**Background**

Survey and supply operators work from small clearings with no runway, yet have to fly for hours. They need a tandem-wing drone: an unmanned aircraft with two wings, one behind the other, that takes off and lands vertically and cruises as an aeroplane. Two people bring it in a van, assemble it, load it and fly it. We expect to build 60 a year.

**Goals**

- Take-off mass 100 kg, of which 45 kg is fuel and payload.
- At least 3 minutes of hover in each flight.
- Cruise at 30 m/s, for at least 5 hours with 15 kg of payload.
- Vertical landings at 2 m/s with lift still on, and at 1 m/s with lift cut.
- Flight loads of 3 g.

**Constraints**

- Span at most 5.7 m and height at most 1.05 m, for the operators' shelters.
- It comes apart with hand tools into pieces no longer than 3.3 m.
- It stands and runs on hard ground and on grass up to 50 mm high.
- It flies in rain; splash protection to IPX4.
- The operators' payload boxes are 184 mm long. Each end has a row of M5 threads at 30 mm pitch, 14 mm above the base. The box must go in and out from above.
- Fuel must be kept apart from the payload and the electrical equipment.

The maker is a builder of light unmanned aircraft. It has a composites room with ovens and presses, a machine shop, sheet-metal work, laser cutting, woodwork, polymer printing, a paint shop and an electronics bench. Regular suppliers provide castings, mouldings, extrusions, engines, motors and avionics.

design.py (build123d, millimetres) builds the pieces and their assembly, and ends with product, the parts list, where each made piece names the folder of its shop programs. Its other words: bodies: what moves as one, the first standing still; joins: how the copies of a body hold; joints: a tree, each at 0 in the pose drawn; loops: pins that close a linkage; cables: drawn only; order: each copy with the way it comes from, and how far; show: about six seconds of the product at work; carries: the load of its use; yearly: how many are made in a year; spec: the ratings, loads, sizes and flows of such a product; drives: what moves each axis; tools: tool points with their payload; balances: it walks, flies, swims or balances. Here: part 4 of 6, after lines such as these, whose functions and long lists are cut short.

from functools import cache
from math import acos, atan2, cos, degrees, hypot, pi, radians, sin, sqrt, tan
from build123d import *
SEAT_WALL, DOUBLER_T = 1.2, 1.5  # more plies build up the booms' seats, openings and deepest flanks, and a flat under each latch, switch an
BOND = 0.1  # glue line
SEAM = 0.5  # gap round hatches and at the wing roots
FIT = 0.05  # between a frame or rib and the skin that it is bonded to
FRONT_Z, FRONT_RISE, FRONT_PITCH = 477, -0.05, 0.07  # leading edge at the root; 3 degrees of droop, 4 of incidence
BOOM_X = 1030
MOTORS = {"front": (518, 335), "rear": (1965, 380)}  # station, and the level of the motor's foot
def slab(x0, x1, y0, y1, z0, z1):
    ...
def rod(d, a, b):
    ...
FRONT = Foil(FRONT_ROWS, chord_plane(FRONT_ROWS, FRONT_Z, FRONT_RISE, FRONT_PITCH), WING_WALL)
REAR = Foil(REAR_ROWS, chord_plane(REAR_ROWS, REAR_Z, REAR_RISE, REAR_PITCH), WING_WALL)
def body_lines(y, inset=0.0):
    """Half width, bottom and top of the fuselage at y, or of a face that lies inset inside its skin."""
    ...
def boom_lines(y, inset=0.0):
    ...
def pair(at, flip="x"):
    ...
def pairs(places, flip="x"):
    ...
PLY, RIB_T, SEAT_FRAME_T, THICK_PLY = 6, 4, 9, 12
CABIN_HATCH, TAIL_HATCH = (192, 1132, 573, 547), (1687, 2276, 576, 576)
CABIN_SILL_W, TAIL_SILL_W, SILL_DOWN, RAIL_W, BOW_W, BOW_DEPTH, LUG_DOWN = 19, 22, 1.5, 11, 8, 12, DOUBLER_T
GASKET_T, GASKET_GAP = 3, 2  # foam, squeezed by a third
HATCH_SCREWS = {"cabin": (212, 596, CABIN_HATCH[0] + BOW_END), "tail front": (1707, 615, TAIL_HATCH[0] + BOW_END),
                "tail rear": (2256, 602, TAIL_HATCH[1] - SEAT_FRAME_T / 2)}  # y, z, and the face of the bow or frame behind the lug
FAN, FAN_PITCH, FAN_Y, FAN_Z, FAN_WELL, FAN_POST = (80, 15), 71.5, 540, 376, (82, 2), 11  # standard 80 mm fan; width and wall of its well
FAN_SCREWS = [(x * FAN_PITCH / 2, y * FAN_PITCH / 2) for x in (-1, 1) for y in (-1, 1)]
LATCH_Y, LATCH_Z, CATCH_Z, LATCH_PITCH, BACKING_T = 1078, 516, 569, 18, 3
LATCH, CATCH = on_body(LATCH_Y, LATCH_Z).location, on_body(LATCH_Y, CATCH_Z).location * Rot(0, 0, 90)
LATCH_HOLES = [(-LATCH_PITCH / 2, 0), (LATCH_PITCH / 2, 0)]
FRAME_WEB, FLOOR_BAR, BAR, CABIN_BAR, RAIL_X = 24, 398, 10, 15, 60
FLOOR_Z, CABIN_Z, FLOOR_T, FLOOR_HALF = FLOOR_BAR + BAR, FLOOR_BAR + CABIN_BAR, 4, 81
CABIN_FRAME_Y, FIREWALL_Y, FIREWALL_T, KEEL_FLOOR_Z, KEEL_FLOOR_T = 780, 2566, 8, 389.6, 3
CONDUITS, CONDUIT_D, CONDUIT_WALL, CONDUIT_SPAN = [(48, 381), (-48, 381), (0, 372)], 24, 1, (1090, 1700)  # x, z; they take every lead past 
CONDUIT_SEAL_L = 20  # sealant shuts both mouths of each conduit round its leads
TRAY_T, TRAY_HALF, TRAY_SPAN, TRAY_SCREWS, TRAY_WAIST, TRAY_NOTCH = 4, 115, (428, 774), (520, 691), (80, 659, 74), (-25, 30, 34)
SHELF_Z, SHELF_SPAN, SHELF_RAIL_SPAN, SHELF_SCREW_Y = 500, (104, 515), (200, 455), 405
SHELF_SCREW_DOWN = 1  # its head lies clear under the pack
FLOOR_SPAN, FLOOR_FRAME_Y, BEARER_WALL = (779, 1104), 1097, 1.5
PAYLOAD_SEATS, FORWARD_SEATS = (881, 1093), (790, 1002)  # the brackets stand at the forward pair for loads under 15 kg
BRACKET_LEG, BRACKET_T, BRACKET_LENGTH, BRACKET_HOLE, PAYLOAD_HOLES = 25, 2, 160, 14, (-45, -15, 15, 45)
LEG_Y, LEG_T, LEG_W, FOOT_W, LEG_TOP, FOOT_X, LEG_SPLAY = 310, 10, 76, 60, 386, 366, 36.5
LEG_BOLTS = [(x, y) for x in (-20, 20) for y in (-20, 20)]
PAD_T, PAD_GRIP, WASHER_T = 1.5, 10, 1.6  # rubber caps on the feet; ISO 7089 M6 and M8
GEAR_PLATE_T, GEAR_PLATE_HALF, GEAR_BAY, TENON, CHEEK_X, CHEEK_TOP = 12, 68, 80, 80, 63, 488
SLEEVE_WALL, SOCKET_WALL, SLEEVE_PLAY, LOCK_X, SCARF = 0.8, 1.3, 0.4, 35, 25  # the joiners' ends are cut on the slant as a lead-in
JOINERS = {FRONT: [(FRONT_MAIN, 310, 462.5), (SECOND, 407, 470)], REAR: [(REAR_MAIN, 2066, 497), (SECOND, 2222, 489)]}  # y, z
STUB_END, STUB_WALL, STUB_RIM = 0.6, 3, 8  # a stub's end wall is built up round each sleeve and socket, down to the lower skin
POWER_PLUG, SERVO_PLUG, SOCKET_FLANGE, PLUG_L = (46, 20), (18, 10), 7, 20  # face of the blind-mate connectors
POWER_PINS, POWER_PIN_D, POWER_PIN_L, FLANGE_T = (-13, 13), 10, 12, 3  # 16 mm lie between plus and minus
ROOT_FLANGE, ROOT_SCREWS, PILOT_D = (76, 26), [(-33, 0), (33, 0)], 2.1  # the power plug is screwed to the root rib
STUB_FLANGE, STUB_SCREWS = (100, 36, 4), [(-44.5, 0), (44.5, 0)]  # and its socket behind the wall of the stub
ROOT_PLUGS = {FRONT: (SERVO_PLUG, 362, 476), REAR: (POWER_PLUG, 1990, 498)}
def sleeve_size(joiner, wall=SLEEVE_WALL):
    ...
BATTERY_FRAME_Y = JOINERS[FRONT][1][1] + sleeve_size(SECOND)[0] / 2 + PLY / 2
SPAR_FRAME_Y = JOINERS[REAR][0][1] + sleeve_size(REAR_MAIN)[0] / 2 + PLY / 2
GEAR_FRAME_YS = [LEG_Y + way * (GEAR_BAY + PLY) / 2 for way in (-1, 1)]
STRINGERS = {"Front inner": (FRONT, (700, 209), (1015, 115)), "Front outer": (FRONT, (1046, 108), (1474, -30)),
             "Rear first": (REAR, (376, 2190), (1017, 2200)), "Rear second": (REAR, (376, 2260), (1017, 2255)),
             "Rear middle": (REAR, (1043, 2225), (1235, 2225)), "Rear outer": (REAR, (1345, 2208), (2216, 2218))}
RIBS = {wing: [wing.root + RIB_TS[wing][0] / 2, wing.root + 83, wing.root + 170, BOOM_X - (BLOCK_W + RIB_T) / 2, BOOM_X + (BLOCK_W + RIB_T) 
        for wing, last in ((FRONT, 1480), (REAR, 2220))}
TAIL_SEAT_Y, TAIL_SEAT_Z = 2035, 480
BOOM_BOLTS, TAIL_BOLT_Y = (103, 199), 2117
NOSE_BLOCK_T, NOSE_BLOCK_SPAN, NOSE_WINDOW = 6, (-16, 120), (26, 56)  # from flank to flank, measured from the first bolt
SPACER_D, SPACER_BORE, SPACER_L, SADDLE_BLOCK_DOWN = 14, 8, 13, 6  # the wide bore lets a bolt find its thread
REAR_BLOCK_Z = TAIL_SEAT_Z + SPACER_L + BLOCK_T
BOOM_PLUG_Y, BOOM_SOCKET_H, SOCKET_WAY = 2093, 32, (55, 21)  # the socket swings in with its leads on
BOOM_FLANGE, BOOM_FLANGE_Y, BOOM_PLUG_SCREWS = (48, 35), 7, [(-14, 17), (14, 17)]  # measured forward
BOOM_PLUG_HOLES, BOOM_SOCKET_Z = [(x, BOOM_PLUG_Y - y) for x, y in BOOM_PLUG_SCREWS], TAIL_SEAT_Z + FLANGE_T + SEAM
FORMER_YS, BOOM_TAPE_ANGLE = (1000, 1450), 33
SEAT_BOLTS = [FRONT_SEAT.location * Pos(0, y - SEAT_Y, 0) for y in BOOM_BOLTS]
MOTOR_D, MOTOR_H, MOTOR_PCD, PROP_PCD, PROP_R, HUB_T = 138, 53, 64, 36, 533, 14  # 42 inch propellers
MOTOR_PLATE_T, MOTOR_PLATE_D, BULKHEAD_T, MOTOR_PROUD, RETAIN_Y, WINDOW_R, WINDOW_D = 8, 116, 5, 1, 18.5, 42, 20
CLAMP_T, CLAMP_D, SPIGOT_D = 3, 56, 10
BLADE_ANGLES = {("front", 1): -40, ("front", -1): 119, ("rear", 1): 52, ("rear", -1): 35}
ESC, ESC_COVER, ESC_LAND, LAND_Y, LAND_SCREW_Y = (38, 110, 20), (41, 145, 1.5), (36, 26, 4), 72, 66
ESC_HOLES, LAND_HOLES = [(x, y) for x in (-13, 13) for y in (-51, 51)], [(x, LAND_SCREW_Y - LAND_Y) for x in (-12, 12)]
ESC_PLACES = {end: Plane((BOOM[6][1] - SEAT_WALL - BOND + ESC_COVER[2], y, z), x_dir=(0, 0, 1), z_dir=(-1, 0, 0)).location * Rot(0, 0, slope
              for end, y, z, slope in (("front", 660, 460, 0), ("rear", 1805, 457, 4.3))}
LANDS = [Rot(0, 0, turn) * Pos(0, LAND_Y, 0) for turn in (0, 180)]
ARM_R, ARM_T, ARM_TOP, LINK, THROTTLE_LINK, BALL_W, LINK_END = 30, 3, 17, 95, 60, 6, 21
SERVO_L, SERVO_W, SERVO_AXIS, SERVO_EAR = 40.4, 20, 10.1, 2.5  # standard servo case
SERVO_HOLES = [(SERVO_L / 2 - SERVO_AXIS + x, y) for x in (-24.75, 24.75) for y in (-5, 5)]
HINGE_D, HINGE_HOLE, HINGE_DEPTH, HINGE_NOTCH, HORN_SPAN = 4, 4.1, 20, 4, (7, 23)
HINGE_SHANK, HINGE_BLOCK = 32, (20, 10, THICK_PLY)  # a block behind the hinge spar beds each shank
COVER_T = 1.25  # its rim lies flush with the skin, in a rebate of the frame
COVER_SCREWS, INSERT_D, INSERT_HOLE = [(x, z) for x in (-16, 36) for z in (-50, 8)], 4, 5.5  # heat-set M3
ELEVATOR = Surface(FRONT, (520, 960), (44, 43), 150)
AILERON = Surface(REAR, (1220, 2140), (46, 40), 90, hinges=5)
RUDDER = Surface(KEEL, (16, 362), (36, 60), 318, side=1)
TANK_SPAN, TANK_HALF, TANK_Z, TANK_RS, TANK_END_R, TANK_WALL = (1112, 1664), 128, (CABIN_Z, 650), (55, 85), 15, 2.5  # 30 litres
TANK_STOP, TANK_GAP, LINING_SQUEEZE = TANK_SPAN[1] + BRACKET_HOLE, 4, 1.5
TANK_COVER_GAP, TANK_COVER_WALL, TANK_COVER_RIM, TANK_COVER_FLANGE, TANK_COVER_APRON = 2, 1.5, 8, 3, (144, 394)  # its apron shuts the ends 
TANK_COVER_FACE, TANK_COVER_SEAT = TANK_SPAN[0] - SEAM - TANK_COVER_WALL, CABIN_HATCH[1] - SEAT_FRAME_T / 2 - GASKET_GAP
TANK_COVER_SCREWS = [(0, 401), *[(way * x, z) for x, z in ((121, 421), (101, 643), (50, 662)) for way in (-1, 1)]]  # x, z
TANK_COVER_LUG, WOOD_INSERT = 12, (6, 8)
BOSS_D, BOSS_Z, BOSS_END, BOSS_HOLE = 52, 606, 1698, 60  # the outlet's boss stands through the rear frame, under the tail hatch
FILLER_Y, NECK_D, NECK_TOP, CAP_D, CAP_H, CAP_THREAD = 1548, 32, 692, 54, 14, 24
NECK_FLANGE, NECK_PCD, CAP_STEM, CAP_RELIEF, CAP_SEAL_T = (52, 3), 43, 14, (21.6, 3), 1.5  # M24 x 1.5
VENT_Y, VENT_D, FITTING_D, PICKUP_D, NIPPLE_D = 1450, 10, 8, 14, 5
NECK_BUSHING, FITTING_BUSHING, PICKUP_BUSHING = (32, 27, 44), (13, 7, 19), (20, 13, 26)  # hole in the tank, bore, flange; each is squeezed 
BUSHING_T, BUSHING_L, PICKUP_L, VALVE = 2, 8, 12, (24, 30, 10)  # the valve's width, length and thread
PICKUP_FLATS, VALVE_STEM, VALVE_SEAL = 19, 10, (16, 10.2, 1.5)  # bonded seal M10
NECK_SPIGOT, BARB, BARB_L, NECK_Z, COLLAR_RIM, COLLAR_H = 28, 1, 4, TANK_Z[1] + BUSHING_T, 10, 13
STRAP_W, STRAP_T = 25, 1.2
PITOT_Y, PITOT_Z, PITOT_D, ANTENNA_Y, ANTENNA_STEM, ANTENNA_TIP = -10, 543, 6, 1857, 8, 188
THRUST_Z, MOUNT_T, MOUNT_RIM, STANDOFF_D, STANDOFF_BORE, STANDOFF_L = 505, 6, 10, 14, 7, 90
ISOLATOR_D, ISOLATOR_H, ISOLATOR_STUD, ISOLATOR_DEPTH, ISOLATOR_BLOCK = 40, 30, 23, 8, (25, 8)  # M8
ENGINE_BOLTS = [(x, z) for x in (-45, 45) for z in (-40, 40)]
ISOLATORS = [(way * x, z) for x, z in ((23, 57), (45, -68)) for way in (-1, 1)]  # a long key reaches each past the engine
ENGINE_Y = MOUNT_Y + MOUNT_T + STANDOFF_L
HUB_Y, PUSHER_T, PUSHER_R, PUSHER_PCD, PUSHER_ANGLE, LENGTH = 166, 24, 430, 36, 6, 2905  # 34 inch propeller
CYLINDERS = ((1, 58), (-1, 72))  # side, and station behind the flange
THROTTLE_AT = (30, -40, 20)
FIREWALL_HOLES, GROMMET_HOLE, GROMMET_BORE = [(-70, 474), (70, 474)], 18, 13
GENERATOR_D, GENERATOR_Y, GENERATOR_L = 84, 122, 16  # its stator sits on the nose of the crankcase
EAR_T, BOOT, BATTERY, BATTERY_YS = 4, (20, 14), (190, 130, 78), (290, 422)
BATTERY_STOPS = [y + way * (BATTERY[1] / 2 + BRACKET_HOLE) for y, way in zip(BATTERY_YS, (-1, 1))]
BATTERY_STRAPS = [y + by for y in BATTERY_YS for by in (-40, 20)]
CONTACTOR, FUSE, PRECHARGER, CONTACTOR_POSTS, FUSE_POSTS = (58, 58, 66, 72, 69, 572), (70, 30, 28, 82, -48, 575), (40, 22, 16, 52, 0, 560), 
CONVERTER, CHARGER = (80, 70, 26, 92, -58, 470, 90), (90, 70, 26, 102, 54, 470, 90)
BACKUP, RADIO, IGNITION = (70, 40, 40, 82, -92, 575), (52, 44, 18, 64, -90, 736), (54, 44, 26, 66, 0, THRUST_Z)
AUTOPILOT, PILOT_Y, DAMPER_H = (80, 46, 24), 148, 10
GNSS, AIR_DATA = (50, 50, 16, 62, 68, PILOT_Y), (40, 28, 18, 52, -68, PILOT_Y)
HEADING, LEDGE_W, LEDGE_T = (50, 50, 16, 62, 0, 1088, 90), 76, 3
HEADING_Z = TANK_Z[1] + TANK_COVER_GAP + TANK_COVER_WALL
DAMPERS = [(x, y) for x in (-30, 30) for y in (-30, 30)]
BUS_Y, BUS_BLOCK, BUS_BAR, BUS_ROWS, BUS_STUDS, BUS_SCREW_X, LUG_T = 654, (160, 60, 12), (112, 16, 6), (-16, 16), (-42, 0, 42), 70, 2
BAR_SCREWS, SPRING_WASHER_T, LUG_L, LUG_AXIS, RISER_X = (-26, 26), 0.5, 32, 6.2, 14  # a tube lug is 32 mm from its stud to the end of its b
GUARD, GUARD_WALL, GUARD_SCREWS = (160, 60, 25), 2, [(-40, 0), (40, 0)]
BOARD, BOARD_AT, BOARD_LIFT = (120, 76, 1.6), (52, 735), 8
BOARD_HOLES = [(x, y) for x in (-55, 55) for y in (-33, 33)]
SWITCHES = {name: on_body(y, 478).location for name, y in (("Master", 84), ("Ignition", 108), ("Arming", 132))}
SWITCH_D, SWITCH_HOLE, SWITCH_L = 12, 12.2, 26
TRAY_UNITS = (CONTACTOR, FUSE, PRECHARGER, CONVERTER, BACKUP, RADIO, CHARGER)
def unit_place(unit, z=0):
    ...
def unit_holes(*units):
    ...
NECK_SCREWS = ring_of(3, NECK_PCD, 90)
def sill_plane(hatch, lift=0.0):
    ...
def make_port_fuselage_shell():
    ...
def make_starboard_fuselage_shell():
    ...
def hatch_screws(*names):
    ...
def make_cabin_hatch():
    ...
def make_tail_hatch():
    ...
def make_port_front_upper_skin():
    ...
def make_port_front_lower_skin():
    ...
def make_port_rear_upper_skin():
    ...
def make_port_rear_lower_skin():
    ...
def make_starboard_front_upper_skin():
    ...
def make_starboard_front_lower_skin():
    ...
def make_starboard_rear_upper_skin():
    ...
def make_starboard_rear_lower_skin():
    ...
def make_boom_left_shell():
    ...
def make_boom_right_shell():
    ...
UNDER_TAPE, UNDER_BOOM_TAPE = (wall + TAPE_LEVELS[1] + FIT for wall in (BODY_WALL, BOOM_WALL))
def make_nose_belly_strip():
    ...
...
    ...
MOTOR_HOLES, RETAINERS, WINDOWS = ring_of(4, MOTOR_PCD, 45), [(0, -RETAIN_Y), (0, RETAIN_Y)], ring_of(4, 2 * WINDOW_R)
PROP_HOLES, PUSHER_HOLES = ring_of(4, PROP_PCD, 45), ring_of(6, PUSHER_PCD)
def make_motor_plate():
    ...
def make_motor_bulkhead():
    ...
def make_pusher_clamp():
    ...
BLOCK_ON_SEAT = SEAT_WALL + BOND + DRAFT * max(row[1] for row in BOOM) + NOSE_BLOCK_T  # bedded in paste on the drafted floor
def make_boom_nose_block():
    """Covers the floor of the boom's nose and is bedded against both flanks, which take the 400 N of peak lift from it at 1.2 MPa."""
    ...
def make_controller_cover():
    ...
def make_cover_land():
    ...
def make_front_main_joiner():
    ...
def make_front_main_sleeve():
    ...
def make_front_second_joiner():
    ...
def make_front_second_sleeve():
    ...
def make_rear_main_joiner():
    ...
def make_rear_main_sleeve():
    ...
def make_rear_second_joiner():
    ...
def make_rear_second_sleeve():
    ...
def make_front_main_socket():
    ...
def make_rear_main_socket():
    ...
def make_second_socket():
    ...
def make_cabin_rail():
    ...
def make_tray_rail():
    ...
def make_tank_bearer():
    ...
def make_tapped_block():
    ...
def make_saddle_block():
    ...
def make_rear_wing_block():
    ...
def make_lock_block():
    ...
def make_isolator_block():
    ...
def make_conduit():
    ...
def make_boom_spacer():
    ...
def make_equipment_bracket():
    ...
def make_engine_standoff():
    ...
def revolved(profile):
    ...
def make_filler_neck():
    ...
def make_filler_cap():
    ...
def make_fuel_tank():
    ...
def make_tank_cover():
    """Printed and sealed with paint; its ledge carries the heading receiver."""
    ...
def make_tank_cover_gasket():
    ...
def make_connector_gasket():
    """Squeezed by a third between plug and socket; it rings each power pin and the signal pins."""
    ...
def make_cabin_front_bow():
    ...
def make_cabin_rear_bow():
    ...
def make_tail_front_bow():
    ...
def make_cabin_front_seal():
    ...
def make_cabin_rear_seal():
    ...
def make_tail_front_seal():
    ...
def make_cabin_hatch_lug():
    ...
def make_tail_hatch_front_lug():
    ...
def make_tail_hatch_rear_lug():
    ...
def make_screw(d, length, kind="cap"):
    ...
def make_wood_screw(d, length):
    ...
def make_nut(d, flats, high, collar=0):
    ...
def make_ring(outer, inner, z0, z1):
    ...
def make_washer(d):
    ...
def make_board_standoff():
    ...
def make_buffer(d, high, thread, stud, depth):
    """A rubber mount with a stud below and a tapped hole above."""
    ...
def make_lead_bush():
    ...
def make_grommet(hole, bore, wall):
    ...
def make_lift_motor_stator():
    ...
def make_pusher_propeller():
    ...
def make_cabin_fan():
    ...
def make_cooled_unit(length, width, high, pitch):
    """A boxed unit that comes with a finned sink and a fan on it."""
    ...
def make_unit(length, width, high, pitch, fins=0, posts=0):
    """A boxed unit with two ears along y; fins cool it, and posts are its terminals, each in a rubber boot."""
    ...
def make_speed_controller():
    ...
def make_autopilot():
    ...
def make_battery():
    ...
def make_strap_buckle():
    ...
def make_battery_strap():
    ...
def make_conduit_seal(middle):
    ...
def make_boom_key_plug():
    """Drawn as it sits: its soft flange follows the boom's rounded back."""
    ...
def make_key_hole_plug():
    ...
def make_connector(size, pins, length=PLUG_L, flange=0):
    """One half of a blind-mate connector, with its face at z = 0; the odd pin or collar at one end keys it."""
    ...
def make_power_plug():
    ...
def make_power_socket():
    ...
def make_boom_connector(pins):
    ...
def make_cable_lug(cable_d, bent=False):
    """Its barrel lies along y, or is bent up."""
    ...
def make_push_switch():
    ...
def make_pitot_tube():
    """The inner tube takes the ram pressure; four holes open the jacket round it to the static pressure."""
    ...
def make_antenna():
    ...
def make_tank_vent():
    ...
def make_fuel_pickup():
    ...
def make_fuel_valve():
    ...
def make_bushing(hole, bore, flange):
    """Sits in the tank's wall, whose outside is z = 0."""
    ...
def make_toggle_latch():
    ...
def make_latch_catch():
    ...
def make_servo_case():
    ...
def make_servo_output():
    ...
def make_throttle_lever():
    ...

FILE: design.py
@cache
def make_ball_link():
    with BuildPart() as link:
        Cylinder(5, 4)
        add(rod(5.5, (4.2, 0, 0), (LINK_END, 0, 0)))
        add(rod(3, (LINK_END - 10, 0, 0), (LINK_END, 0, 0)), mode=Mode.SUBTRACT)
        Sphere(3.73, mode=Mode.SUBTRACT)
    return link.part


@cache
def make_link_ball():
    with BuildPart() as ball:
        Sphere(3.7)
        Box(10, 10, BALL_W, mode=Mode.INTERSECT)
        Hole(1.53)
    return ball.part


@cache
def make_pushrod(length):
    with BuildPart() as pushrod:
        Cylinder(1.5, length, align=(Align.CENTER, Align.CENTER, Align.MAX))
    return pushrod.part


@cache
def make_hinge_fork():
    with BuildPart() as fork:
        add([rod(6, (0, 0, -2.6), (0, 0, 2.6)), slab(-6, 0, -1.6, 1.6, -2.6, 2.6), rod(HINGE_D, (-5, 0, 0), (-HINGE_SHANK, 0, 0))])
        add(slab(-3.3, 4, -4, 4, -1.1, 1.1), mode=Mode.SUBTRACT)
        add(rod(2, (0, 0, -2.6), (0, 0, 2.6)))
    return fork.part


@cache
def make_hinge_eye():
    with BuildPart() as eye:
        add([rod(6, (0, 0, -1), (0, 0, 1)), slab(0, 5, -1.6, 1.6, -1, 1), rod(HINGE_D, (3.5, 0, 0), (HINGE_DEPTH - 2, 0, 0))])
        Hole(1.04)
    return eye.part


# ================================================================ bought: engine; its origin is the middle of its mounting face
def make_engine():
    tx, ty, tz = THROTTLE_AT
    servo_x, ear, can = tx - THROTTLE_LINK, tz - ARM_TOP, silencer()
    with BuildPart() as engine:
        with BuildSketch(Plane.XZ):
            RectangleRounded(108, 98, 9)
        extrude(amount=-16)
        with BuildSketch(Plane.XZ.offset(-16)):
            RectangleRounded(78, 86, 24)
        extrude(amount=-106)
        add([rod(52, (0, 122, 0), (0, 138, 0)), rod(42, (0, 138, 0), (0, HUB_Y - 16.2, 0))])
        for side, y in CYLINDERS:
            add(rod(62, (side * 30, y, 0), (side * 112, y, 0)))
            add([rod(80 + 3 * k, (side * (48 + 8 * k), y, 0), (side * (50.5 + 8 * k), y, 0)) for k in range(8)])
            with BuildSketch(Plane.YZ.offset(side * 106)):  # head fins
                with Locations((y, 0)):
                    with PolarLocations(32, 14):
                        Rectangle(30, 2.5)
            extrude(amount=side * 18)
            add(rod(20, (side * 112, y, 0), (side * 122, y, 0)))
            add(slab(*sorted((side * 66, side * 100)), y - 22, y + 22, -54, -20))  # exhaust port
            add([can.translate((side * 83, y, -54)), rod(17, (side * 120, y, 0), (side * 152, y, 0)),
                 rod(11, (side * 144, y, 0), (side * 144, y - 26, 0))])  # and plug cap
        add([rod(32, (tx, 0, -12), (tx, -64, -12)), rod(38, (tx, -64, -12), (tx, -88, -12)), rod(12, (tx, ty, -29), (tx, ty, tz - 5.4))])  # carburettor, air filter
        add(rod(NIPPLE_D, (tx, -20, -12), (tx, -20, -38)))  # fuel nipple
        add(slab(servo_x - 22, servo_x + 42, ty - 15, 0, ear - 4, ear))  # servo bracket
        add(slab(servo_x - SERVO_AXIS - 0.25, servo_x - SERVO_AXIS + SERVO_L + 0.25, ty - 10.25, ty + 10.25, ear - 5, ear + 1), mode=Mode.SUBTRACT)
        add([rod(3, (servo_x + x, ty + y, ear - 4), (servo_x + x, ty + y, ear)) for x, y in SERVO_HOLES], mode=Mode.SUBTRACT)
        add([rod(6, (x, 0, z), (x, 16, z)) for x, z in ENGINE_BOLTS], mode=Mode.SUBTRACT)
        add([rod(20.1, (0, 100, 0), (0, HUB_Y, 0)), rod(6, (tx, ty, tz - 38.1), (tx, ty, tz))], mode=Mode.SUBTRACT)
    return engine.part


def make_engine_crank():
    with BuildPart() as crank:
        add(revolved([(0, ENGINE_Y + HUB_Y - LENGTH), (SPIGOT_D / 2, ENGINE_Y + HUB_Y - LENGTH), (SPIGOT_D / 2, 0), (31, 0), (31, 16), (10, 16), (10, HUB_Y - 100.2),
                      (0, HUB_Y - 100.2)]))
        with Locations(*[(x, y, 16) for x, y in PUSHER_HOLES]):
            Hole(2.5, 16)
    return crank.part


def make_generator_stator():
    with BuildPart() as stator:
        add(make_ring(GENERATOR_D, 52, GENERATOR_Y, GENERATOR_Y + GENERATOR_L))
        with BuildSketch(Plane.XY.offset(GENERATOR_Y + 4)):
            with PolarLocations(GENERATOR_D / 2, 18):
                Rectangle(16, 3)
        extrude(amount=GENERATOR_L, mode=Mode.SUBTRACT)
    return stator.part


def make_generator_rotor():
    """A cup of magnets on the forward side of the propeller's hub."""
    r, lip, hub = GENERATOR_D / 2 + 1, GENERATOR_Y + 5, HUB_Y - 16
    return revolved([(22, hub), (22, hub - 4), (r, hub - 4), (r, lip), (r + 6, lip), (r + 6, hub - 2), (r + 4, hub)])


@cache
def silencer():
    """Hangs under an exhaust port, whose middle is its origin."""
    with BuildPart() as can:
        add(rod(56, (0, -40, -36), (0, 62, -36)))
        fillet(can.edges().filter_by(GeomType.CIRCLE), 10)
        add([slab(-17, 17, -22, 22, -14, 0), rod(22, (0, 40, -50), (0, 40, -92))])
        add([rod(52, (0, -30, -36), (0, 54, -36)), rod(19, (0, 40, -50), (0, 40, -92)), slab(-12, 12, -16, 16, -20, 0)], mode=Mode.SUBTRACT)
    return can.part


# ================================================================ where the copies lie; port comes before starboard
AFT, FORWARD, DOWN, OUTWARD = Rot(-90, 0, 0), Rot(90, 0, 0), Rot(180, 0, 0), Plane.YZ.location
WINGS, SIDES = (FRONT, REAR), (1, -1)
BOOMS = [Pos(side * BOOM_X, 0, 0) for side in SIDES]
ROTORS = [(end, side) for end in MOTORS for side in SIDES]
MOTOR_FEET = [Pos(side * BOOM_X, MOTORS[end][0], MOTORS[end][1] - MOTOR_PROUD) for end, side in ROTORS]
BELLS = [foot * Rot(0, 0, BLADE_ANGLES[rotor]) for foot, rotor in zip(MOTOR_FEET, ROTORS)]
HUBS = [bell * Pos(0, 0, -MOTOR_H) for bell in BELLS]
CONTROLLERS = [Pos(side * BOOM_X, 0, 0) * ESC_PLACES[end] for end, side in ROTORS]
COVER_LANDS = [cover * land for cover in CONTROLLERS for land in LANDS]
ENGINE = Pos(0, ENGINE_Y, THRUST_Z)

PUSHER = ENGINE * Pos(0, HUB_Y, 0) * Rot(0, PUSHER_ANGLE, 0) * FORWARD
THROTTLE = ENGINE * Pos(*THROTTLE_AT)
HINGED = [(ELEVATOR, 1), (ELEVATOR, -1), (AILERON, 1), (AILERON, -1), (RUDDER, 1)]
LINKS = [(surface.frame, LINK, side) for surface, side in HINGED] + [(THROTTLE, THROTTLE_LINK, 1)]
TRAY_Z, BUS_Z = CABIN_Z + TRAY_T, CABIN_Z + TRAY_T + BUS_BLOCK[2]
SHELF_TOP, DECK_Z, OUTLET_Y = SHELF_Z + TRAY_T, CABIN_Z + FLOOR_T, BOSS_END + BUSHING_T + PICKUP_L + VALVE_SEAL[2] + VALVE[1]
VENT, PICKUP, NECK_FACE = Pos(0, VENT_Y, TANK_Z[1]), Pos(0, BOSS_END, BOSS_Z) * AFT, Pos(0, FILLER_Y, NECK_TOP)
ANTENNA, ON_FIREWALL = Pos(0, ANTENNA_Y, body_lines(ANTENNA_Y)[1]), Pos(0, FIREWALL_Y, THRUST_Z) * AFT * Rot(0, 0, 180)
DRAWN_UP = Pos(0, 0, SLEEVE_PLAY / 2)  # the lock bolts draw the joiners against the roofs of their sockets
IGNITION_AT = ON_FIREWALL * Rot(0, 0, 90)
SUNK = 0.04  # a countersunk head lies a shade under the face


def on_links(spots, flip="x", links=LINKS):
    return [pair(frame * spot, flip)[side < 0] for frame, link, side in links for spot in spots(link)]


def on_hinges(spot=lambda surface: Location()):
    return [pair(surface.plane.location * Pos(0, 0, z) * spot(surface), "y")[side < 0] for surface, side in HINGED for z in surface.hinges]


def link_ends(link, z=BALL_W / 2):
    return [Pos(-link, -ARM_R, z), Pos(0, -ARM_R, z) * Rot(0, 0, 180)]


def link_rod(link):
    return [Pos(-LINK_END + 8.5, -ARM_R, BALL_W / 2) * Rot(0, 90, 0)]


def at_ribs(wing, k):
    return pair(Plane.YZ.offset(RIBS[wing][k]), "z")


def at_locks(spot):
    return pairs([Pos(wing.root + LOCK_X, y, z) * spot(joiner) for wing in WINGS for joiner, y, z in JOINERS[wing]])


def at_joiner(wing, k, x=0):
    return Pos(x, *JOINERS[wing][k][1:])


def at_packings(wing):
    return pairs([Pos(0, 0, JOINERS[wing][0][2] + 2 + way * (THICK_PLY + BOND) / 2) for way in (-1, 1)], "z")


def at_stringer(name):
    return pair(upright(*STRINGERS[name][1:]), "z")


def at_root(wing, x):
    return pair(Pos(wing.root + x, *ROOT_PLUGS[wing][1:]) * OUTWARD, "y")


def spots(places, points, z=0, turn=Location()):
    return [place * Pos(x, y, z) * turn for place in places for x, y in points]


def on_rails(ys, z):
    return pairs([Pos(RAIL_X, y, z) for y in ys])


def on_boom_back(y):
    """The plane that touches the boom's back on its seam."""
    top = lambda y: Vector(0, y, boom_lines(y)[2])
    return Plane(top(y), x_dir=(1, 0, 0), z_dir=Vector(1, 0, 0).cross(top(y + 1) - top(y - 1)))


def on_wing(wing, x, y):
    """The plane that touches the upper skin."""
    top = lambda x, y: wing.place(x, y, wing.height(x, y, 1))
    out, aft = top(x + 1, y) - top(x - 1, y), top(x, y + 1) - top(x, y - 1)
    return Plane(top(x, y), x_dir=out, z_dir=out.cross(aft))


def copies(piece, places):
    return [place * piece for place in places]


HATCH_SPOTS = hatch_screws(*HATCH_SCREWS)
BUS_SPOTS = [Pos(x, BUS_Y + y, BUS_Z + BUS_BAR[2]) * Rot(0, 0, -90 if (x or -y) > 0 else 90) for x in (*BUS_STUDS[::2], 0) for y in BUS_ROWS]
BRACKETS = [(y, z, turn) for ys, zs in ((BATTERY_STOPS, [SHELF_TOP] * 2), (PAYLOAD_SEATS, [DECK_Z] * 2))
            for y, z, turn in zip(ys, zs, (180, 0))] + [(TANK_STOP, CABIN_Z, 0)]
UNIT_SCREWS = (spots([Location()], unit_holes(*TRAY_UNITS), TRAY_Z + EAR_T) + spots([Location()], unit_holes(GNSS, AIR_DATA), SHELF_TOP + EAR_T)
               + on_rails(BATTERY_STOPS[1:], SHELF_TOP + BRACKET_T))
ROOT_PLUG_AT, STUB_SOCKET_AT = at_root(REAR, -FLANGE_T), at_root(REAR, -SEAM - STUB_WALL)
BOOM_PLUG_AT, BOOM_SOCKET_AT = ([boom * Pos(0, BOOM_PLUG_Y, z) * DOWN for boom in BOOMS] for z in (TAIL_SEAT_Z + FLANGE_T, BOOM_SOCKET_Z))
CONNECTOR_SCREWS = (spots(STUB_SOCKET_AT, STUB_SCREWS, STUB_WALL - SUNK) + spots(BOOM_SOCKET_AT, BOOM_PLUG_SCREWS, -SUNK)
                    + spots(BOOM_PLUG_AT, BOOM_PLUG_SCREWS, SUNK, DOWN))
CONNECTOR_GASKETS = spots(ROOT_PLUG_AT + BOOM_PLUG_AT, [(0, 0)], -GASKET_T / 2)
KEY_PLUGS = pairs([on_wing(REAR, BOOM_X, TAIL_BOLT_Y),  # over the booms' tail bolts, then over the lock bolts
                   *[on_wing(wing, wing.root + LOCK_X, y).location * Pos(0, 0, FIT) for wing in WINGS for _, y, _ in JOINERS[wing]]])
BOOM_KEY_YS = [at.position.Y + FRONT_PITCH * (boom_lines(at.position.Y)[2] - at.position.Z) for at in SEAT_BOLTS] + [
    y + way * RETAIN_Y for y, _ in MOTORS.values() for way in (-1, 1)]
BOOM_KEY_PLUGS = [boom * on_boom_back(y).location for boom in BOOMS for y in BOOM_KEY_YS]
LEG_SPOTS, FEET = spots([Pos(0, LEG_Y, 0)], LEG_BOLTS, LEG_TOP - LEG_T, DOWN), pair(Pos(0, LEG_Y, 0) * FOOT.location, "y")
SEAL_YS = (CONDUIT_SPAN[0], CONDUIT_SPAN[1] - CONDUIT_SEAL_L)
SERVO_BAYS = [pair(surface.arm)[side < 0] for surface, side in HINGED]
COVER_SPOTS = [pair(surface.arm * at)[side < 0] for surface, side in HINGED for at in surface.cover_screws()]
COVER_INSERTS = [at * Pos(0, 0, -COVER_T - FIT) for at in COVER_SPOTS]

if __name__ == "__main__":
    assembly = Compound(children=[
        Location() * make_port_fuselage_shell(),  # Port fuselage shell-1
        Location() * make_starboard_fuselage_shell(),  # Starboard fuselage shell-1
        Location() * make_cabin_hatch(),  # Cabin hatch-1
        Location() * make_tail_hatch(),  # Tail hatch-1
        frame_place(CABIN_HATCH[0]) * make_nose_frame(),  # Nose frame-1
        frame_place(GEAR_FRAME_YS[0]) * make_front_gear_frame(),  # Front gear frame-1
        frame_place(GEAR_FRAME_YS[1]) * make_rear_gear_frame(),  # Rear gear frame-1
        frame_place(BATTERY_FRAME_Y) * make_battery_frame(),  # Battery frame-1
        frame_place(CABIN_FRAME_Y) * make_cabin_frame(),  # Cabin frame-1
        frame_place(FLOOR_FRAME_Y) * make_floor_frame(),  # Floor frame-1
        frame_place(CABIN_HATCH[1]) * make_front_tank_frame(),  # Front tank frame-1
        frame_place(TAIL_HATCH[0]) * make_rear_tank_frame(),  # Rear tank frame-1
        frame_place(SPAR_FRAME_Y) * make_spar_frame(),  # Spar frame-1
        frame_place(TAIL_HATCH[1]) * make_tail_frame(),  # Tail frame-1
        frame_place(FIREWALL_Y - FIREWALL_T / 2) * make_firewall(),  # Firewall-1
        FIN_POST.location * make_fin_post(),  # Fin post-1
        KEEL_POST.location * make_keel_post(),  # Keel post-1
        KEEL_FLOOR.location * make_keel_floor(),  # Keel floor-1
        RUDDER.spar.location * make_rudder_post(),  # Rudder post-1
        Location() * make_nose_belly_strip(),  # Nose belly strip-1
        Location() * make_nose_back_strip(),  # Nose back strip-1
        Location() * make_belly_strip(),  # Belly strip-1
        Location() * make_tank_back_strip(),  # Tank back strip-1
        Location() * make_side_core("tray bay", 1),  # Port tray bay core-1
        Location() * make_side_core("cabin", 1),  # Port cabin core-1
        Location() * make_side_core("tank bay", 1),  # Port tank bay core-1
        Location() * make_side_core("tail bay", 1),  # Port tail bay core-1
        Location() * make_side_core("tray bay", -1),  # Starboard tray bay core-1
        Location() * make_side_core("cabin", -1),  # Starboard cabin core-1
        Location() * make_side_core("tank bay", -1),  # Starboard tank bay core-1
        Location() * make_side_core("tail bay", -1),  # Starboard tail bay core-1
        Location() * make_tail_shoe(),  # Tail shoe-1
        *copies(make_cabin_sill(), pair(sill_plane(CABIN_HATCH, SILL_LIFT), "z")),  # Cabin sill
        *copies(make_tail_sill(), pair(sill_plane(TAIL_HATCH, SILL_LIFT), "z")),  # Tail sill
        *copies(make_cabin_gasket(), pair(sill_plane(CABIN_HATCH, GASKET_LIFT), "z")),  # Cabin gasket
        *copies(make_tail_gasket(), pair(sill_plane(TAIL_HATCH, GASKET_LIFT), "z")),  # Tail gasket
        Location() * make_cabin_hatch_core(),  # Cabin hatch core-1
        *copies(make_cabin_hatch_rail(), pair(sill_plane(CABIN_HATCH, RAIL_LIFT), "z")),  # Cabin hatch rail
        *copies(make_tail_hatch_rail(), pair(sill_plane(TAIL_HATCH, RAIL_LIFT), "z")),  # Tail hatch rail
        Location() * make_cabin_front_bow(),  # Cabin front bow-1
        Location() * make_cabin_rear_bow(),  # Cabin rear bow-1
        Location() * make_tail_front_bow(),  # Tail front bow-1
        Location() * make_cabin_front_seal(),  # Cabin front seal-1
        Location() * make_cabin_rear_seal(),  # Cabin rear seal-1
        Location() * make_tail_front_seal(),  # Tail front seal-1
        *copies(make_cabin_hatch_lug(), hatch_screws("cabin")),  # Cabin hatch lug
        *copies(make_tail_hatch_front_lug(), hatch_screws("tail front")),  # Tail hatch front lug
        *copies(make_tail_hatch_rear_lug(), hatch_screws("tail rear")),  # Tail hatch rear lug
        *copies(make_ring(5, 4, -6, 0), spots(HATCH_SPOTS, [(0, 0)], -LUG_DOWN)),  # Lug insert
        *copies(make_screw(4, 8, "button"), HATCH_SPOTS),  # Hatch screw
        *copies(make_toggle_latch(), pair(LATCH, "y")),  # Toggle latch
        *copies(make_latch_catch(), pair(CATCH)),  # Latch catch
        *copies(make_latch_backing(), pairs([at * Pos(0, 0, -DOUBLER_T - BACKING_T / 2) for at in (LATCH, CATCH)])),  # Latch backing
        *copies(make_screw(3, 6, "button"), pairs(spots([LATCH, CATCH], LATCH_HOLES, 1.2))),  # Latch screw

        Pos(0, LEG_Y, LEG_TOP + GEAR_PLATE_T / 2) * make_gear_plate(),  # Gear plate-1
        *copies(make_gear_cheek(), pair(Plane.YZ.offset(CHEEK_X), "z")),  # Gear cheek
        Pos(0, LEG_Y, 0) * make_leg_bow(),  # Leg bow-1
        *copies(make_foot_pad(), FEET),  # Foot pad
        *copies(make_washer(6), LEG_SPOTS),  # Leg washer
        *copies(make_screw(6, 25), spots(LEG_SPOTS, [(0, 0)], WASHER_T)),  # Leg bolt
        *copies(make_cabin_rail(), on_rails([0], CABIN_Z)),  # Cabin rail
        *copies(make_tray_rail(), on_rails([0], SHELF_Z)),  # Tray rail
        Pos(0, 0, CABIN_Z + FLOOR_T / 2) * make_cabin_floor(),  # Cabin floor-1
        *copies(make_equipment_bracket(), [Pos(0, y, z) * Rot(0, 0, turn) * Pos(0, -BRACKET_HOLE, 0) for y, z, turn in BRACKETS]),  # Equipment bracket
        *copies(make_screw(4, 12, "button"), [at for y, z, _ in BRACKETS[:1] + BRACKETS[2:4] for at in on_rails([y], z + BRACKET_T)] + on_rails(FORWARD_SEATS[:1], DECK_Z) + on_rails(TRAY_SCREWS, TRAY_Z)),  # Floor screw
        *copies(make_screw(4, 25, "button"), on_rails([TANK_STOP], CABIN_Z + BRACKET_T)),  # Tank stop screw
        *copies(make_nut(4, 7, 3.2, 1.8), [at * DOWN for at in on_rails([TANK_STOP], FLOOR_BAR)]),  # Tank stop nut
        *copies(make_conduit(), [Pos(x, CONDUIT_SPAN[0], z) * AFT for x, z in CONDUITS]),  # Conduit
        *copies(make_conduit_seal(False), [Pos(x, y, z) for x, z in CONDUITS[:2] for y in SEAL_YS]),  # Feed conduit seal
        *copies(make_conduit_seal(True), [Pos(x, y, z) for x, z in CONDUITS[2:] for y in SEAL_YS]),  # Middle conduit seal
        Location() * make_fan_well(),  # Fan well-1
        *copies(make_ring(5, 4, -6, 0), spots([Pos(0, FAN_Y)], FAN_SCREWS, FAN_Z)),  # Fan insert
        Pos(0, FAN_Y, FAN_Z) * make_cabin_fan(),  # Cabin fan-1
        *copies(make_screw(4, 20, "button"), spots([Pos(0, FAN_Y)], FAN_SCREWS, FAN_Z + FAN[1])),  # Fan screw

        *copies(make_tank_bearer(), on_rails([0], CABIN_Z)),  # Tank bearer
        Location() * make_fuel_tank(),  # Fuel tank-1
        frame_place(CABIN_HATCH[1]) * make_tank_lining(),  # Tank lining-1
        Pos(0, TAIL_HATCH[0], BOSS_Z) * AFT * make_grommet(BOSS_HOLE, BOSS_D, SEAT_FRAME_T),  # Boss grommet-1
        Location() * make_tank_cover(),  # Tank cover-1
        frame_place(TANK_COVER_SEAT + GASKET_T / 2) * make_tank_cover_gasket(),  # Tank cover gasket-1
        *copies(make_ring(WOOD_INSERT[0], 4, -WOOD_INSERT[1], 0), spots([frame_place(TANK_COVER_SEAT + GASKET_GAP)], TANK_COVER_SCREWS)),  # Frame insert
        *copies(make_screw(4, 12, "button"), spots([frame_place(TANK_COVER_SEAT - TANK_COVER_FLANGE)], TANK_COVER_SCREWS)),  # Tank cover screw
        *copies(make_ring(5, 4, -6, 0), spots([Location()], unit_holes(HEADING), HEADING_Z)),  # Ledge insert
        unit_place(HEADING, HEADING_Z) * make_unit(*HEADING[:4]),  # Heading receiver-1
        *copies(make_screw(4, 10, "button"), spots([Location()], unit_holes(HEADING), HEADING_Z + EAR_T)),  # Receiver screw
        Pos(0, FILLER_Y, TANK_Z[1]) * make_bushing(*NECK_BUSHING),  # Neck bushing-1
        Pos(0, FILLER_Y, NECK_Z) * make_filler_neck(),  # Filler neck-1
        Location() * make_filler_collar(),  # Filler collar-1
        *copies(make_ring(INSERT_D, 3, -4, 0), spots([NECK_FACE], NECK_SCREWS, -NECK_FLANGE[1])),  # Neck insert
        *copies(make_screw(3, 8, "countersunk"), spots([NECK_FACE], NECK_SCREWS, -SUNK)),  # Neck screw
        NECK_FACE * make_ring(33, CAP_THREAD + 0.2, 0, CAP_SEAL_T),  # Cap seal-1
        NECK_FACE * Pos(0, 0, 0.8 * CAP_SEAL_T) * make_filler_cap(),  # Filler cap-1
        VENT * make_bushing(*FITTING_BUSHING),  # Fitting bushing-1
        VENT * Pos(0, 0, BUSHING_T) * make_tank_vent(),  # Tank vent-1
        Location() * make_vent_collar(),  # Vent collar-1
        PICKUP * make_bushing(*PICKUP_BUSHING),  # Pickup bushing-1
        PICKUP * Pos(0, 0, BUSHING_T) * make_fuel_pickup(),  # Fuel pickup-1
        PICKUP * Pos(0, 0, BUSHING_T + PICKUP_L) * make_ring(*VALVE_SEAL[:2], 0, VALVE_SEAL[2]),  # Valve seal-1
        PICKUP * Pos(0, 0, BUSHING_T + PICKUP_L + VALVE_SEAL[2]) * make_fuel_valve(),  # Fuel valve-1

        *copies(make_battery(), [Pos(0, y, SHELF_TOP) for y in BATTERY_YS]),  # Lift battery
        *copies(make_battery_strap(), map(frame_place, BATTERY_STRAPS)),  # Battery strap
        *copies(make_strap_buckle(), [Pos(0, y, SHELF_TOP + BATTERY[2] + STRAP_T) for y in BATTERY_STRAPS]),  # Strap buckle
        Pos(0, 0, CABIN_Z + TRAY_T / 2) * make_power_tray(),  # Power tray-1
        unit_place(CONTACTOR, TRAY_Z) * make_unit(*CONTACTOR[:4], posts=CONTACTOR_POSTS),  # Contactor-1
        unit_place(FUSE, TRAY_Z) * make_unit(*FUSE[:4], posts=FUSE_POSTS),  # Main fuse-1
        unit_place(PRECHARGER, TRAY_Z) * make_unit(*PRECHARGER[:4]),  # Precharger-1
        unit_place(CONVERTER, TRAY_Z) * make_cooled_unit(*CONVERTER[:4]),  # Converter-1
        unit_place(CHARGER, TRAY_Z) * make_cooled_unit(*CHARGER[:4]),  # Generator controller-1
        unit_place(BACKUP, TRAY_Z) * make_unit(*BACKUP[:4]),  # Backup battery-1
        unit_place(RADIO, TRAY_Z) * make_unit(*RADIO[:4], fins=5),  # Radio-1
        Pos(0, BUS_Y, TRAY_Z + BUS_BLOCK[2] / 2) * make_bus_block(),  # Bus block-1
        *copies(make_screw(4, 16), pair(Pos(BUS_SCREW_X, BUS_Y, BUS_Z))),  # Bus block screw
        *copies(make_bus_bar(), [Pos(0, BUS_Y + y, BUS_Z + BUS_BAR[2] / 2) for y in BUS_ROWS]),  # Bus bar
        *copies(make_screw(4, 14), [Pos(x, BUS_Y + y, BUS_Z + BUS_BAR[2]) for y in BUS_ROWS for x in BAR_SCREWS]),  # Bus bar screw
        *copies(make_cable_lug(10), BUS_SPOTS[:4]),  # Cable lug
        *copies(make_cable_lug(12, bent=True), BUS_SPOTS[4:]),  # Battery lug
        *copies(make_ring(12, 6.4, 0, SPRING_WASHER_T), spots(BUS_SPOTS, [(0, 0)], LUG_T)),  # Terminal washer
        *copies(make_screw(6, 10), spots(BUS_SPOTS, [(0, 0)], LUG_T + SPRING_WASHER_T)),  # Terminal screw
        Pos(0, BUS_Y, BUS_Z) * make_bus_cover(),  # Bus cover-1
        *copies(make_screw(4, 35), spots([Pos(0, BUS_Y)], GUARD_SCREWS, BUS_Z + GUARD[2])),  # Bus cover screw
        *copies(make_board_standoff(), spots([Pos(*BOARD_AT)], BOARD_HOLES, TRAY_Z)),  # Board standoff
        Pos(*BOARD_AT, TRAY_Z + BOARD_LIFT) * make_supply_board(),  # Supply board-1
        *copies(make_screw(3, 6), spots([Pos(*BOARD_AT)], BOARD_HOLES, TRAY_Z + BOARD_LIFT + BOARD[2])),  # Board screw
        Pos(0, 0, SHELF_Z + TRAY_T / 2) * make_avionics_shelf(),  # Avionics shelf-1
        *copies(make_screw(4, 12, "countersunk"), on_rails([SHELF_SCREW_Y], SHELF_TOP - SHELF_SCREW_DOWN - SUNK / 2)),  # Shelf screw
        *copies(make_buffer(10, DAMPER_H, 3, 4, 5), spots([Pos(0, PILOT_Y)], DAMPERS, SHELF_TOP)),  # Autopilot damper
        Pos(0, PILOT_Y, SHELF_TOP + DAMPER_H) * make_autopilot(),  # Autopilot-1
        *copies(make_screw(3, 8), spots([Pos(0, PILOT_Y)], DAMPERS, SHELF_TOP + DAMPER_H + EAR_T)),  # Autopilot screw
        unit_place(GNSS, SHELF_TOP) * make_unit(*GNSS[:4]),  # Satellite receiver-1
        unit_place(AIR_DATA, SHELF_TOP) * make_unit(*AIR_DATA[:4]),  # Air data unit-1
        IGNITION_AT * make_unit(*IGNITION[:4]),  # Ignition unit-1
        *copies(make_screw(4, 8, "button"), UNIT_SCREWS),  # Unit screw
        *copies(make_screw(4, 12, "button"), spots([IGNITION_AT], [(0, -IGNITION[3] / 2), (0, IGNITION[3] / 2)], EAR_T)),  # Ignition screw
        SWITCHES["Master"] * make_push_switch(),  # Master switch-1
        SWITCHES["Ignition"] * make_push_switch(),  # Ignition switch-1
        SWITCHES["Arming"] * make_push_switch(),  # Arming switch-1
        *copies(make_nut(SWITCH_D, 14, 2.5), spots(SWITCHES.values(), [(0, 0)], -DOUBLER_T, DOWN)),  # Switch nut
        Location() * make_pitot_mount(),  # Pitot mount-1
        Pos(0, PITOT_Y, PITOT_Z) * AFT * make_pitot_tube(),  # Pitot tube-1
        ANTENNA * make_antenna(),  # Antenna-1
        ANTENNA * Pos(0, 0, UNDER_TAPE + 0.2) * make_nut(ANTENNA_STEM, 11, 2.5),  # Antenna nut-1
        *copies(make_grommet(GROMMET_HOLE, GROMMET_BORE, FIREWALL_T), spots([frame_place(FIREWALL_Y - FIREWALL_T / 2)], FIREWALL_HOLES)),  # Firewall grommet

        *copies(make_isolator_block(), spots([ON_FIREWALL], ISOLATORS, -FIREWALL_T - FIT)),  # Isolator block
        *copies(make_buffer(ISOLATOR_D, ISOLATOR_H, 8, ISOLATOR_STUD, ISOLATOR_DEPTH), spots([ON_FIREWALL], ISOLATORS)),  # Engine isolator
        *copies(make_washer(8), spots([ON_FIREWALL], ISOLATORS, ISOLATOR_H + MOUNT_T)),  # Isolator washer
        *copies(make_screw(8, 14), spots([ON_FIREWALL], ISOLATORS, ISOLATOR_H + MOUNT_T + WASHER_T)),  # Isolator screw
        ON_FIREWALL * Pos(0, 0, ISOLATOR_H + MOUNT_T / 2) * make_engine_plate(),  # Engine plate-1
        *copies(make_engine_standoff(), spots([ON_FIREWALL], ENGINE_BOLTS, ISOLATOR_H + MOUNT_T)),  # Engine standoff
        *copies(make_screw(6, 110), spots([ON_FIREWALL], ENGINE_BOLTS, ISOLATOR_H, DOWN)),  # Engine bolt
        ENGINE * make_engine(),  # Engine-1
        PUSHER * make_engine_crank(),  # Engine crank-1
        ENGINE * AFT * make_generator_stator(),  # Generator stator-1
        ENGINE * AFT * make_generator_rotor(),  # Generator rotor-1
        THROTTLE * make_throttle_lever(),  # Throttle lever-1
        PUSHER * make_pusher_propeller(),  # Pusher propeller-1

        PUSHER * Pos(0, 0, -PUSHER_T - BULKHEAD_T / 2) * make_pusher_clamp(),  # Pusher clamp-1
        *copies(make_screw(5, 40), spots([PUSHER], PUSHER_HOLES, -PUSHER_T - BULKHEAD_T, DOWN)),  # Pusher bolt

        at_joiner(FRONT, 0) * make_front_main_sleeve(),  # Front main sleeve-1
        at_joiner(FRONT, 1) * make_front_second_sleeve(),  # Front second sleeve-1
        at_joiner(REAR, 0) * make_rear_main_sleeve(),  # Rear main sleeve-1
        at_joiner(REAR, 1) * make_rear_second_sleeve(),  # Rear second sleeve-1
        at_joiner(FRONT, 0) * DRAWN_UP * make_front_main_joiner(),  # Front main joiner-1
        at_joiner(FRONT, 1) * DRAWN_UP * make_front_second_joiner(),  # Front second joiner-1
        at_joiner(REAR, 0) * DRAWN_UP * make_rear_main_joiner(),  # Rear main joiner-1
        at_joiner(REAR, 1) * DRAWN_UP * make_rear_second_joiner(),  # Rear second joiner-1
        *copies(make_front_main_socket(), pair(at_joiner(FRONT, 0, FRONT.root), "y")),  # Front main socket
        *copies(make_rear_main_socket(), pair(at_joiner(REAR, 0, REAR.root), "y")),  # Rear main socket
        *copies(make_second_socket(), pairs([at_joiner(wing, 1, wing.root) for wing in WINGS], "y")),  # Second socket
        *copies(make_lock_block(), at_locks(lambda joiner: DRAWN_UP * Pos(0, 0, joiner[1] / 2 - joiner[2]) * Rot(0, 0, 90))),  # Lock block
        *copies(make_screw(6, 16), at_locks(lambda joiner: Pos(0, 0, sleeve_size(joiner, SOCKET_WALL)[1] / 2))),  # Lock bolt
        *copies(make_connector(SERVO_PLUG, False, flange=SOCKET_FLANGE), at_root(FRONT, -SEAM)),  # Servo socket
        *copies(make_connector(SERVO_PLUG, True), at_root(FRONT, 0)),  # Servo plug
        *copies(make_power_socket(), STUB_SOCKET_AT),  # Power socket
        *copies(make_power_plug(), ROOT_PLUG_AT),  # Power plug
        *copies(make_wood_screw(3, 12), spots(ROOT_PLUG_AT, ROOT_SCREWS, 0, DOWN)),  # Root plug screw
        *copies(make_boom_connector(False), BOOM_SOCKET_AT),  # Boom socket
        *copies(make_boom_connector(True), BOOM_PLUG_AT),  # Boom plug
        *copies(make_connector_gasket(), CONNECTOR_GASKETS),  # Connector gasket
        *copies(make_ring(INSERT_D, 3, -4, 0), spots(BOOM_SOCKET_AT, BOOM_PLUG_SCREWS, -FLANGE_T)),  # Saddle insert
        *copies(make_screw(3, 8, "countersunk"), CONNECTOR_SCREWS),  # Connector screw

        Location() * make_port_front_upper_skin(),  # Port front upper skin-1
        Location() * make_port_front_lower_skin(),  # Port front lower skin-1
        Location() * make_starboard_front_upper_skin(),  # Starboard front upper skin-1
        Location() * make_starboard_front_lower_skin(),  # Starboard front lower skin-1
        Location() * make_port_rear_upper_skin(),  # Port rear upper skin-1
        Location() * make_port_rear_lower_skin(),  # Port rear lower skin-1
        Location() * make_starboard_rear_upper_skin(),  # Starboard rear upper skin-1
        Location() * make_starboard_rear_lower_skin(),  # Starboard rear lower skin-1
        *copies(make_front_spar(), pair(spar_plane(FRONT), "z")),  # Front spar
        *copies(make_rear_spar(), pair(spar_plane(REAR), "z")),  # Rear spar
        Location() * make_spar_cap(FRONT, 1, 1),  # Port front upper cap-1
        Location() * make_spar_cap(FRONT, -1, 1),  # Port front lower cap-1
        Location() * make_spar_cap(FRONT, 1, -1),  # Starboard front upper cap-1
        Location() * make_spar_cap(FRONT, -1, -1),  # Starboard front lower cap-1
        Location() * make_spar_cap(REAR, 1, 1),  # Port rear upper cap-1
        Location() * make_spar_cap(REAR, -1, 1),  # Port rear lower cap-1
        Location() * make_spar_cap(REAR, 1, -1),  # Starboard rear upper cap-1
        Location() * make_spar_cap(REAR, -1, -1),  # Starboard rear lower cap-1
        Location() * make_skin_core("front upper", 1),  # Port front upper core-1
        Location() * make_skin_core("front lower", 1),  # Port front lower core-1
        Location() * make_skin_core("rear upper", 1),  # Port rear upper core-1
        Location() * make_skin_core("rear lower", 1),  # Port rear lower core-1
        Location() * make_skin_core("rear nose", 1),  # Port rear nose core-1
        Location() * make_skin_core("front upper", -1),  # Starboard front upper core-1
        Location() * make_skin_core("front lower", -1),  # Starboard front lower core-1
        Location() * make_skin_core("rear upper", -1),  # Starboard rear upper core-1
        Location() * make_skin_core("rear lower", -1),  # Starboard rear lower core-1
        Location() * make_skin_core("rear nose", -1),  # Starboard rear nose core-1
        *copies(make_front_inner_packing(), at_packings(FRONT)),  # Front inner packing
        *copies(make_front_outer_packing(), at_packings(FRONT)),  # Front outer packing
        *copies(make_rear_inner_packing(), at_packings(REAR)),  # Rear inner packing
        *copies(make_rear_outer_packing(), at_packings(REAR)),  # Rear outer packing
        *copies(make_front_inner_stringer(), at_stringer("Front inner")),  # Front inner stringer
        *copies(make_front_outer_stringer(), at_stringer("Front outer")),  # Front outer stringer
        *copies(make_rear_first_stringer(), at_stringer("Rear first")),  # Rear first stringer
        *copies(make_rear_second_stringer(), at_stringer("Rear second")),  # Rear second stringer
        *copies(make_rear_middle_stringer(), at_stringer("Rear middle")),  # Rear middle stringer
        *copies(make_rear_outer_stringer(), at_stringer("Rear outer")),  # Rear outer stringer
        *copies(make_front_root_rib(), at_ribs(FRONT, 0)),  # Front root rib
        *copies(make_front_second_rib(), at_ribs(FRONT, 1)),  # Front second rib
        *copies(make_front_third_rib(), at_ribs(FRONT, 2)),  # Front third rib
        *copies(make_front_inner_boom_rib(), at_ribs(FRONT, 3)),  # Front inner boom rib
        *copies(make_front_outer_boom_rib(), at_ribs(FRONT, 4)),  # Front outer boom rib
        *copies(make_front_tip_rib(), at_ribs(FRONT, 5)),  # Front tip rib
        *copies(make_rear_root_rib(), at_ribs(REAR, 0)),  # Rear root rib
        *copies(make_rear_second_rib(), at_ribs(REAR, 1)),  # Rear second rib
        *copies(make_rear_third_rib(), at_ribs(REAR, 2)),  # Rear third rib
        *copies(make_rear_inner_boom_rib(), at_ribs(REAR, 3)),  # Rear inner boom rib
        *copies(make_rear_outer_boom_rib(), at_ribs(REAR, 4)),  # Rear outer boom rib
        *copies(make_rear_tip_rib(), at_ribs(REAR, 5)),  # Rear tip rib
        *copies(make_elevator_hinge_spar(), pair(ELEVATOR.spar, "z")),  # Elevator hinge spar
        *copies(make_aileron_hinge_spar(), pair(AILERON.spar, "z")),  # Aileron hinge spar
        *copies(make_tapped_block(), [boom * at for at in (SEAT_BOLTS[0] * Pos(0, 0, -SPACER_L), Pos(0, TAIL_BOLT_Y, TAIL_SEAT_Z - SEAT_WALL - BOND)) for boom in BOOMS]),  # Tapped block
        *copies(make_saddle_block(), [boom * SEAT_BOLTS[1] * Pos(0, 0, -SADDLE_BLOCK_DOWN) for boom in BOOMS]),  # Saddle block
        *copies(make_rear_wing_block(), [boom * Pos(0, TAIL_BOLT_Y, REAR_BLOCK_Z) for boom in BOOMS]),  # Rear wing block
        *copies(make_boom_spacer(), [boom * at for at in (SEAT_BOLTS[0] * Pos(0, 0, -SPACER_L), Pos(0, TAIL_BOLT_Y, TAIL_SEAT_Z)) for boom in BOOMS]),  # Boom spacer
        BOOMS[0] * make_port_front_saddle(),  # Port front saddle-1
        BOOMS[1] * make_starboard_front_saddle(),  # Starboard front saddle-1
        BOOMS[0] * make_port_rear_saddle(),  # Port rear saddle-1
        BOOMS[1] * make_starboard_rear_saddle(),  # Starboard rear saddle-1

        *copies(make_elevator_first_half(), pair(ELEVATOR.plane, "y")),  # Elevator first half
        *copies(make_elevator_second_half(), pair(ELEVATOR.plane, "y")),  # Elevator second half
        *copies(make_aileron_first_half(), pair(AILERON.plane, "y")),  # Aileron first half
        *copies(make_aileron_second_half(), pair(AILERON.plane, "y")),  # Aileron second half
        RUDDER.plane.location * make_rudder(),  # Rudder-1
        *copies(make_hinge_block(), on_hinges(lambda surface: Pos(surface.spar_back - FIT - THICK_PLY / 2, 0, 0) * Rot(0, 90, 0))),  # Hinge block
        *copies(make_hinge_fork(), on_hinges()),  # Hinge fork
        *copies(make_hinge_eye(), on_hinges()),  # Hinge eye
        *copies(make_control_horn(), on_links(lambda link: [Pos(0, 0, -ARM_T / 2)], "z", LINKS[:5])),  # Control horn
        SERVO_BAYS[0] * make_port_elevator_servo_frame(),  # Port elevator servo frame-1
        SERVO_BAYS[1] * make_starboard_elevator_servo_frame(),  # Starboard elevator servo frame-1
        SERVO_BAYS[2] * make_port_aileron_servo_frame(),  # Port aileron servo frame-1
        SERVO_BAYS[3] * make_starboard_aileron_servo_frame(),  # Starboard aileron servo frame-1
        SERVO_BAYS[4] * make_rudder_servo_frame(),  # Rudder servo frame-1
        SERVO_BAYS[0] * make_port_elevator_servo_cover(),  # Port elevator servo cover-1
        SERVO_BAYS[1] * make_starboard_elevator_servo_cover(),  # Starboard elevator servo cover-1
        SERVO_BAYS[2] * make_port_aileron_servo_cover(),  # Port aileron servo cover-1
        SERVO_BAYS[3] * make_starboard_aileron_servo_cover(),  # Starboard aileron servo cover-1
        SERVO_BAYS[4] * make_rudder_servo_cover(),  # Rudder servo cover-1
        *copies(make_ring(INSERT_D, 3, -4, 0), on_links(lambda link: spots([Pos(-link, 0, 0)], SERVO_HOLES, -ARM_TOP), links=LINKS[:5])),  # Servo insert
        *copies(make_ring(INSERT_D, 3, -4, 0), COVER_INSERTS),  # Cover insert
        *copies(make_screw(3, 6, "button"), COVER_SPOTS),  # Cover screw
        *copies(make_servo_case(), on_links(lambda link: [Pos(-link, 0, -ARM_TOP)], "y")),  # Servo case
        *copies(make_servo_output(), on_links(lambda link: [Pos(-link, 0, -ARM_TOP)])),  # Servo output
        *copies(make_screw(3, 6), on_links(lambda link: spots([Pos(-link, 0, 0)], SERVO_HOLES, SERVO_EAR - ARM_TOP))),  # Servo screw
        *copies(make_ball_link(), on_links(link_ends, "y")),  # Ball link
        *copies(make_link_ball(), on_links(link_ends)),  # Link ball
        *copies(make_screw(3, 14), on_links(lambda link: link_ends(link, BALL_W))),  # Link screw
        *copies(make_nut(3, 5.5, 2.4, 1.6), on_links(lambda link: [end * DOWN for end in link_ends(link, -ARM_T)])),  # Link nut
        *copies(make_nut(3, 5.5, 2.4), on_links(lambda link: [end * Pos(LINK_END, 0, 0) * Rot(0, 90, 0) for end in link_ends(link)], "y")),  # Rod nut
        *copies(make_pushrod(LINK - 25), on_links(link_rod, links=LINKS[:5])),  # Pushrod
        *copies(make_pushrod(THROTTLE_LINK - 25), on_links(link_rod, links=LINKS[5:])),  # Throttle rod

        *copies(make_boom_left_shell(), BOOMS),  # Boom left shell
        *copies(make_boom_right_shell(), BOOMS),  # Boom right shell
        *copies(make_boom_back_strip(), BOOMS),  # Boom back strip
        *copies(make_boom_belly_strip(), BOOMS),  # Boom belly strip
        *copies(make_boom_chin_strip(), BOOMS),  # Boom chin strip
        *copies(make_boom_front_former(), [boom * frame_place(FORMER_YS[0]) for boom in BOOMS]),  # Boom front former
        *copies(make_boom_rear_former(), [boom * frame_place(FORMER_YS[1]) for boom in BOOMS]),  # Boom rear former
        *copies(make_plug_backing(), [boom * Pos(0, BOOM_PLUG_HOLES[0][1], TAIL_SEAT_Z - SEAT_WALL - 2 * BOND - BACKING_T / 2) for boom in BOOMS]),  # Plug backing
        *copies(make_boom_nose_block(), [boom * SEAT_BOLTS[0] * Pos(0, 0, BLOCK_ON_SEAT - NOSE_BLOCK_T / 2) for boom in BOOMS]),  # Boom nose block
        *copies(make_screw(6, 35), [boom * SEAT_BOLTS[0] * Pos(0, 0, BLOCK_ON_SEAT) for boom in BOOMS]),  # Boom first bolt
        *copies(make_screw(6, 25), [boom * SEAT_BOLTS[1] * Pos(0, 0, BLOCK_ON_SEAT) for boom in BOOMS]),  # Boom second bolt
        *copies(make_washer(6), [boom * Pos(0, TAIL_BOLT_Y, REAR_BLOCK_Z) for boom in BOOMS]),  # Boom washer
        *copies(make_screw(6, 40), [boom * Pos(0, TAIL_BOLT_Y, REAR_BLOCK_Z + WASHER_T) for boom in BOOMS]),  # Boom tail bolt
        *copies(make_key_hole_plug(), KEY_PLUGS),  # Key hole plug
        *copies(make_boom_key_plug(), BOOM_KEY_PLUGS),  # Boom key plug
        *copies(make_cover_land(), spots(COVER_LANDS, [(0, 0)], ESC_COVER[2] + ESC_LAND[2] / 2)),  # Cover land
        *copies(make_controller_cover(), CONTROLLERS),  # Controller cover
        *copies(make_speed_controller(), spots(CONTROLLERS, [(0, 0)], ESC_COVER[2])),  # Speed controller
        *copies(make_screw(3, 6, "button"), spots(CONTROLLERS, ESC_HOLES, 0, DOWN) + spots(COVER_LANDS, LAND_HOLES, 0, DOWN)),  # Controller screw
        *copies(make_motor_bulkhead(), spots(MOTOR_FEET, [(0, 0)], MOTOR_PLATE_T + BULKHEAD_T / 2)),  # Motor bulkhead
        *copies(make_lead_bush(), [foot * Pos(0, WINDOW_R * (1 if end == "front" else -1), MOTOR_PLATE_T + BULKHEAD_T) for foot, (end, _) in zip(MOTOR_FEET, ROTORS)]),  # Lead bush
        *copies(make_motor_plate(), spots(MOTOR_FEET, [(0, 0)], MOTOR_PLATE_T / 2)),  # Motor plate
        *copies(make_screw(6, 12), spots(MOTOR_FEET, RETAINERS, MOTOR_PLATE_T + BULKHEAD_T)),  # Motor plate screw
        *copies(make_screw(6, 16, "countersunk"), spots(MOTOR_FEET, MOTOR_HOLES, MOTOR_PLATE_T - 0.03)),  # Motor screw
        *copies(make_lift_motor_stator(), MOTOR_FEET),  # Lift motor stator
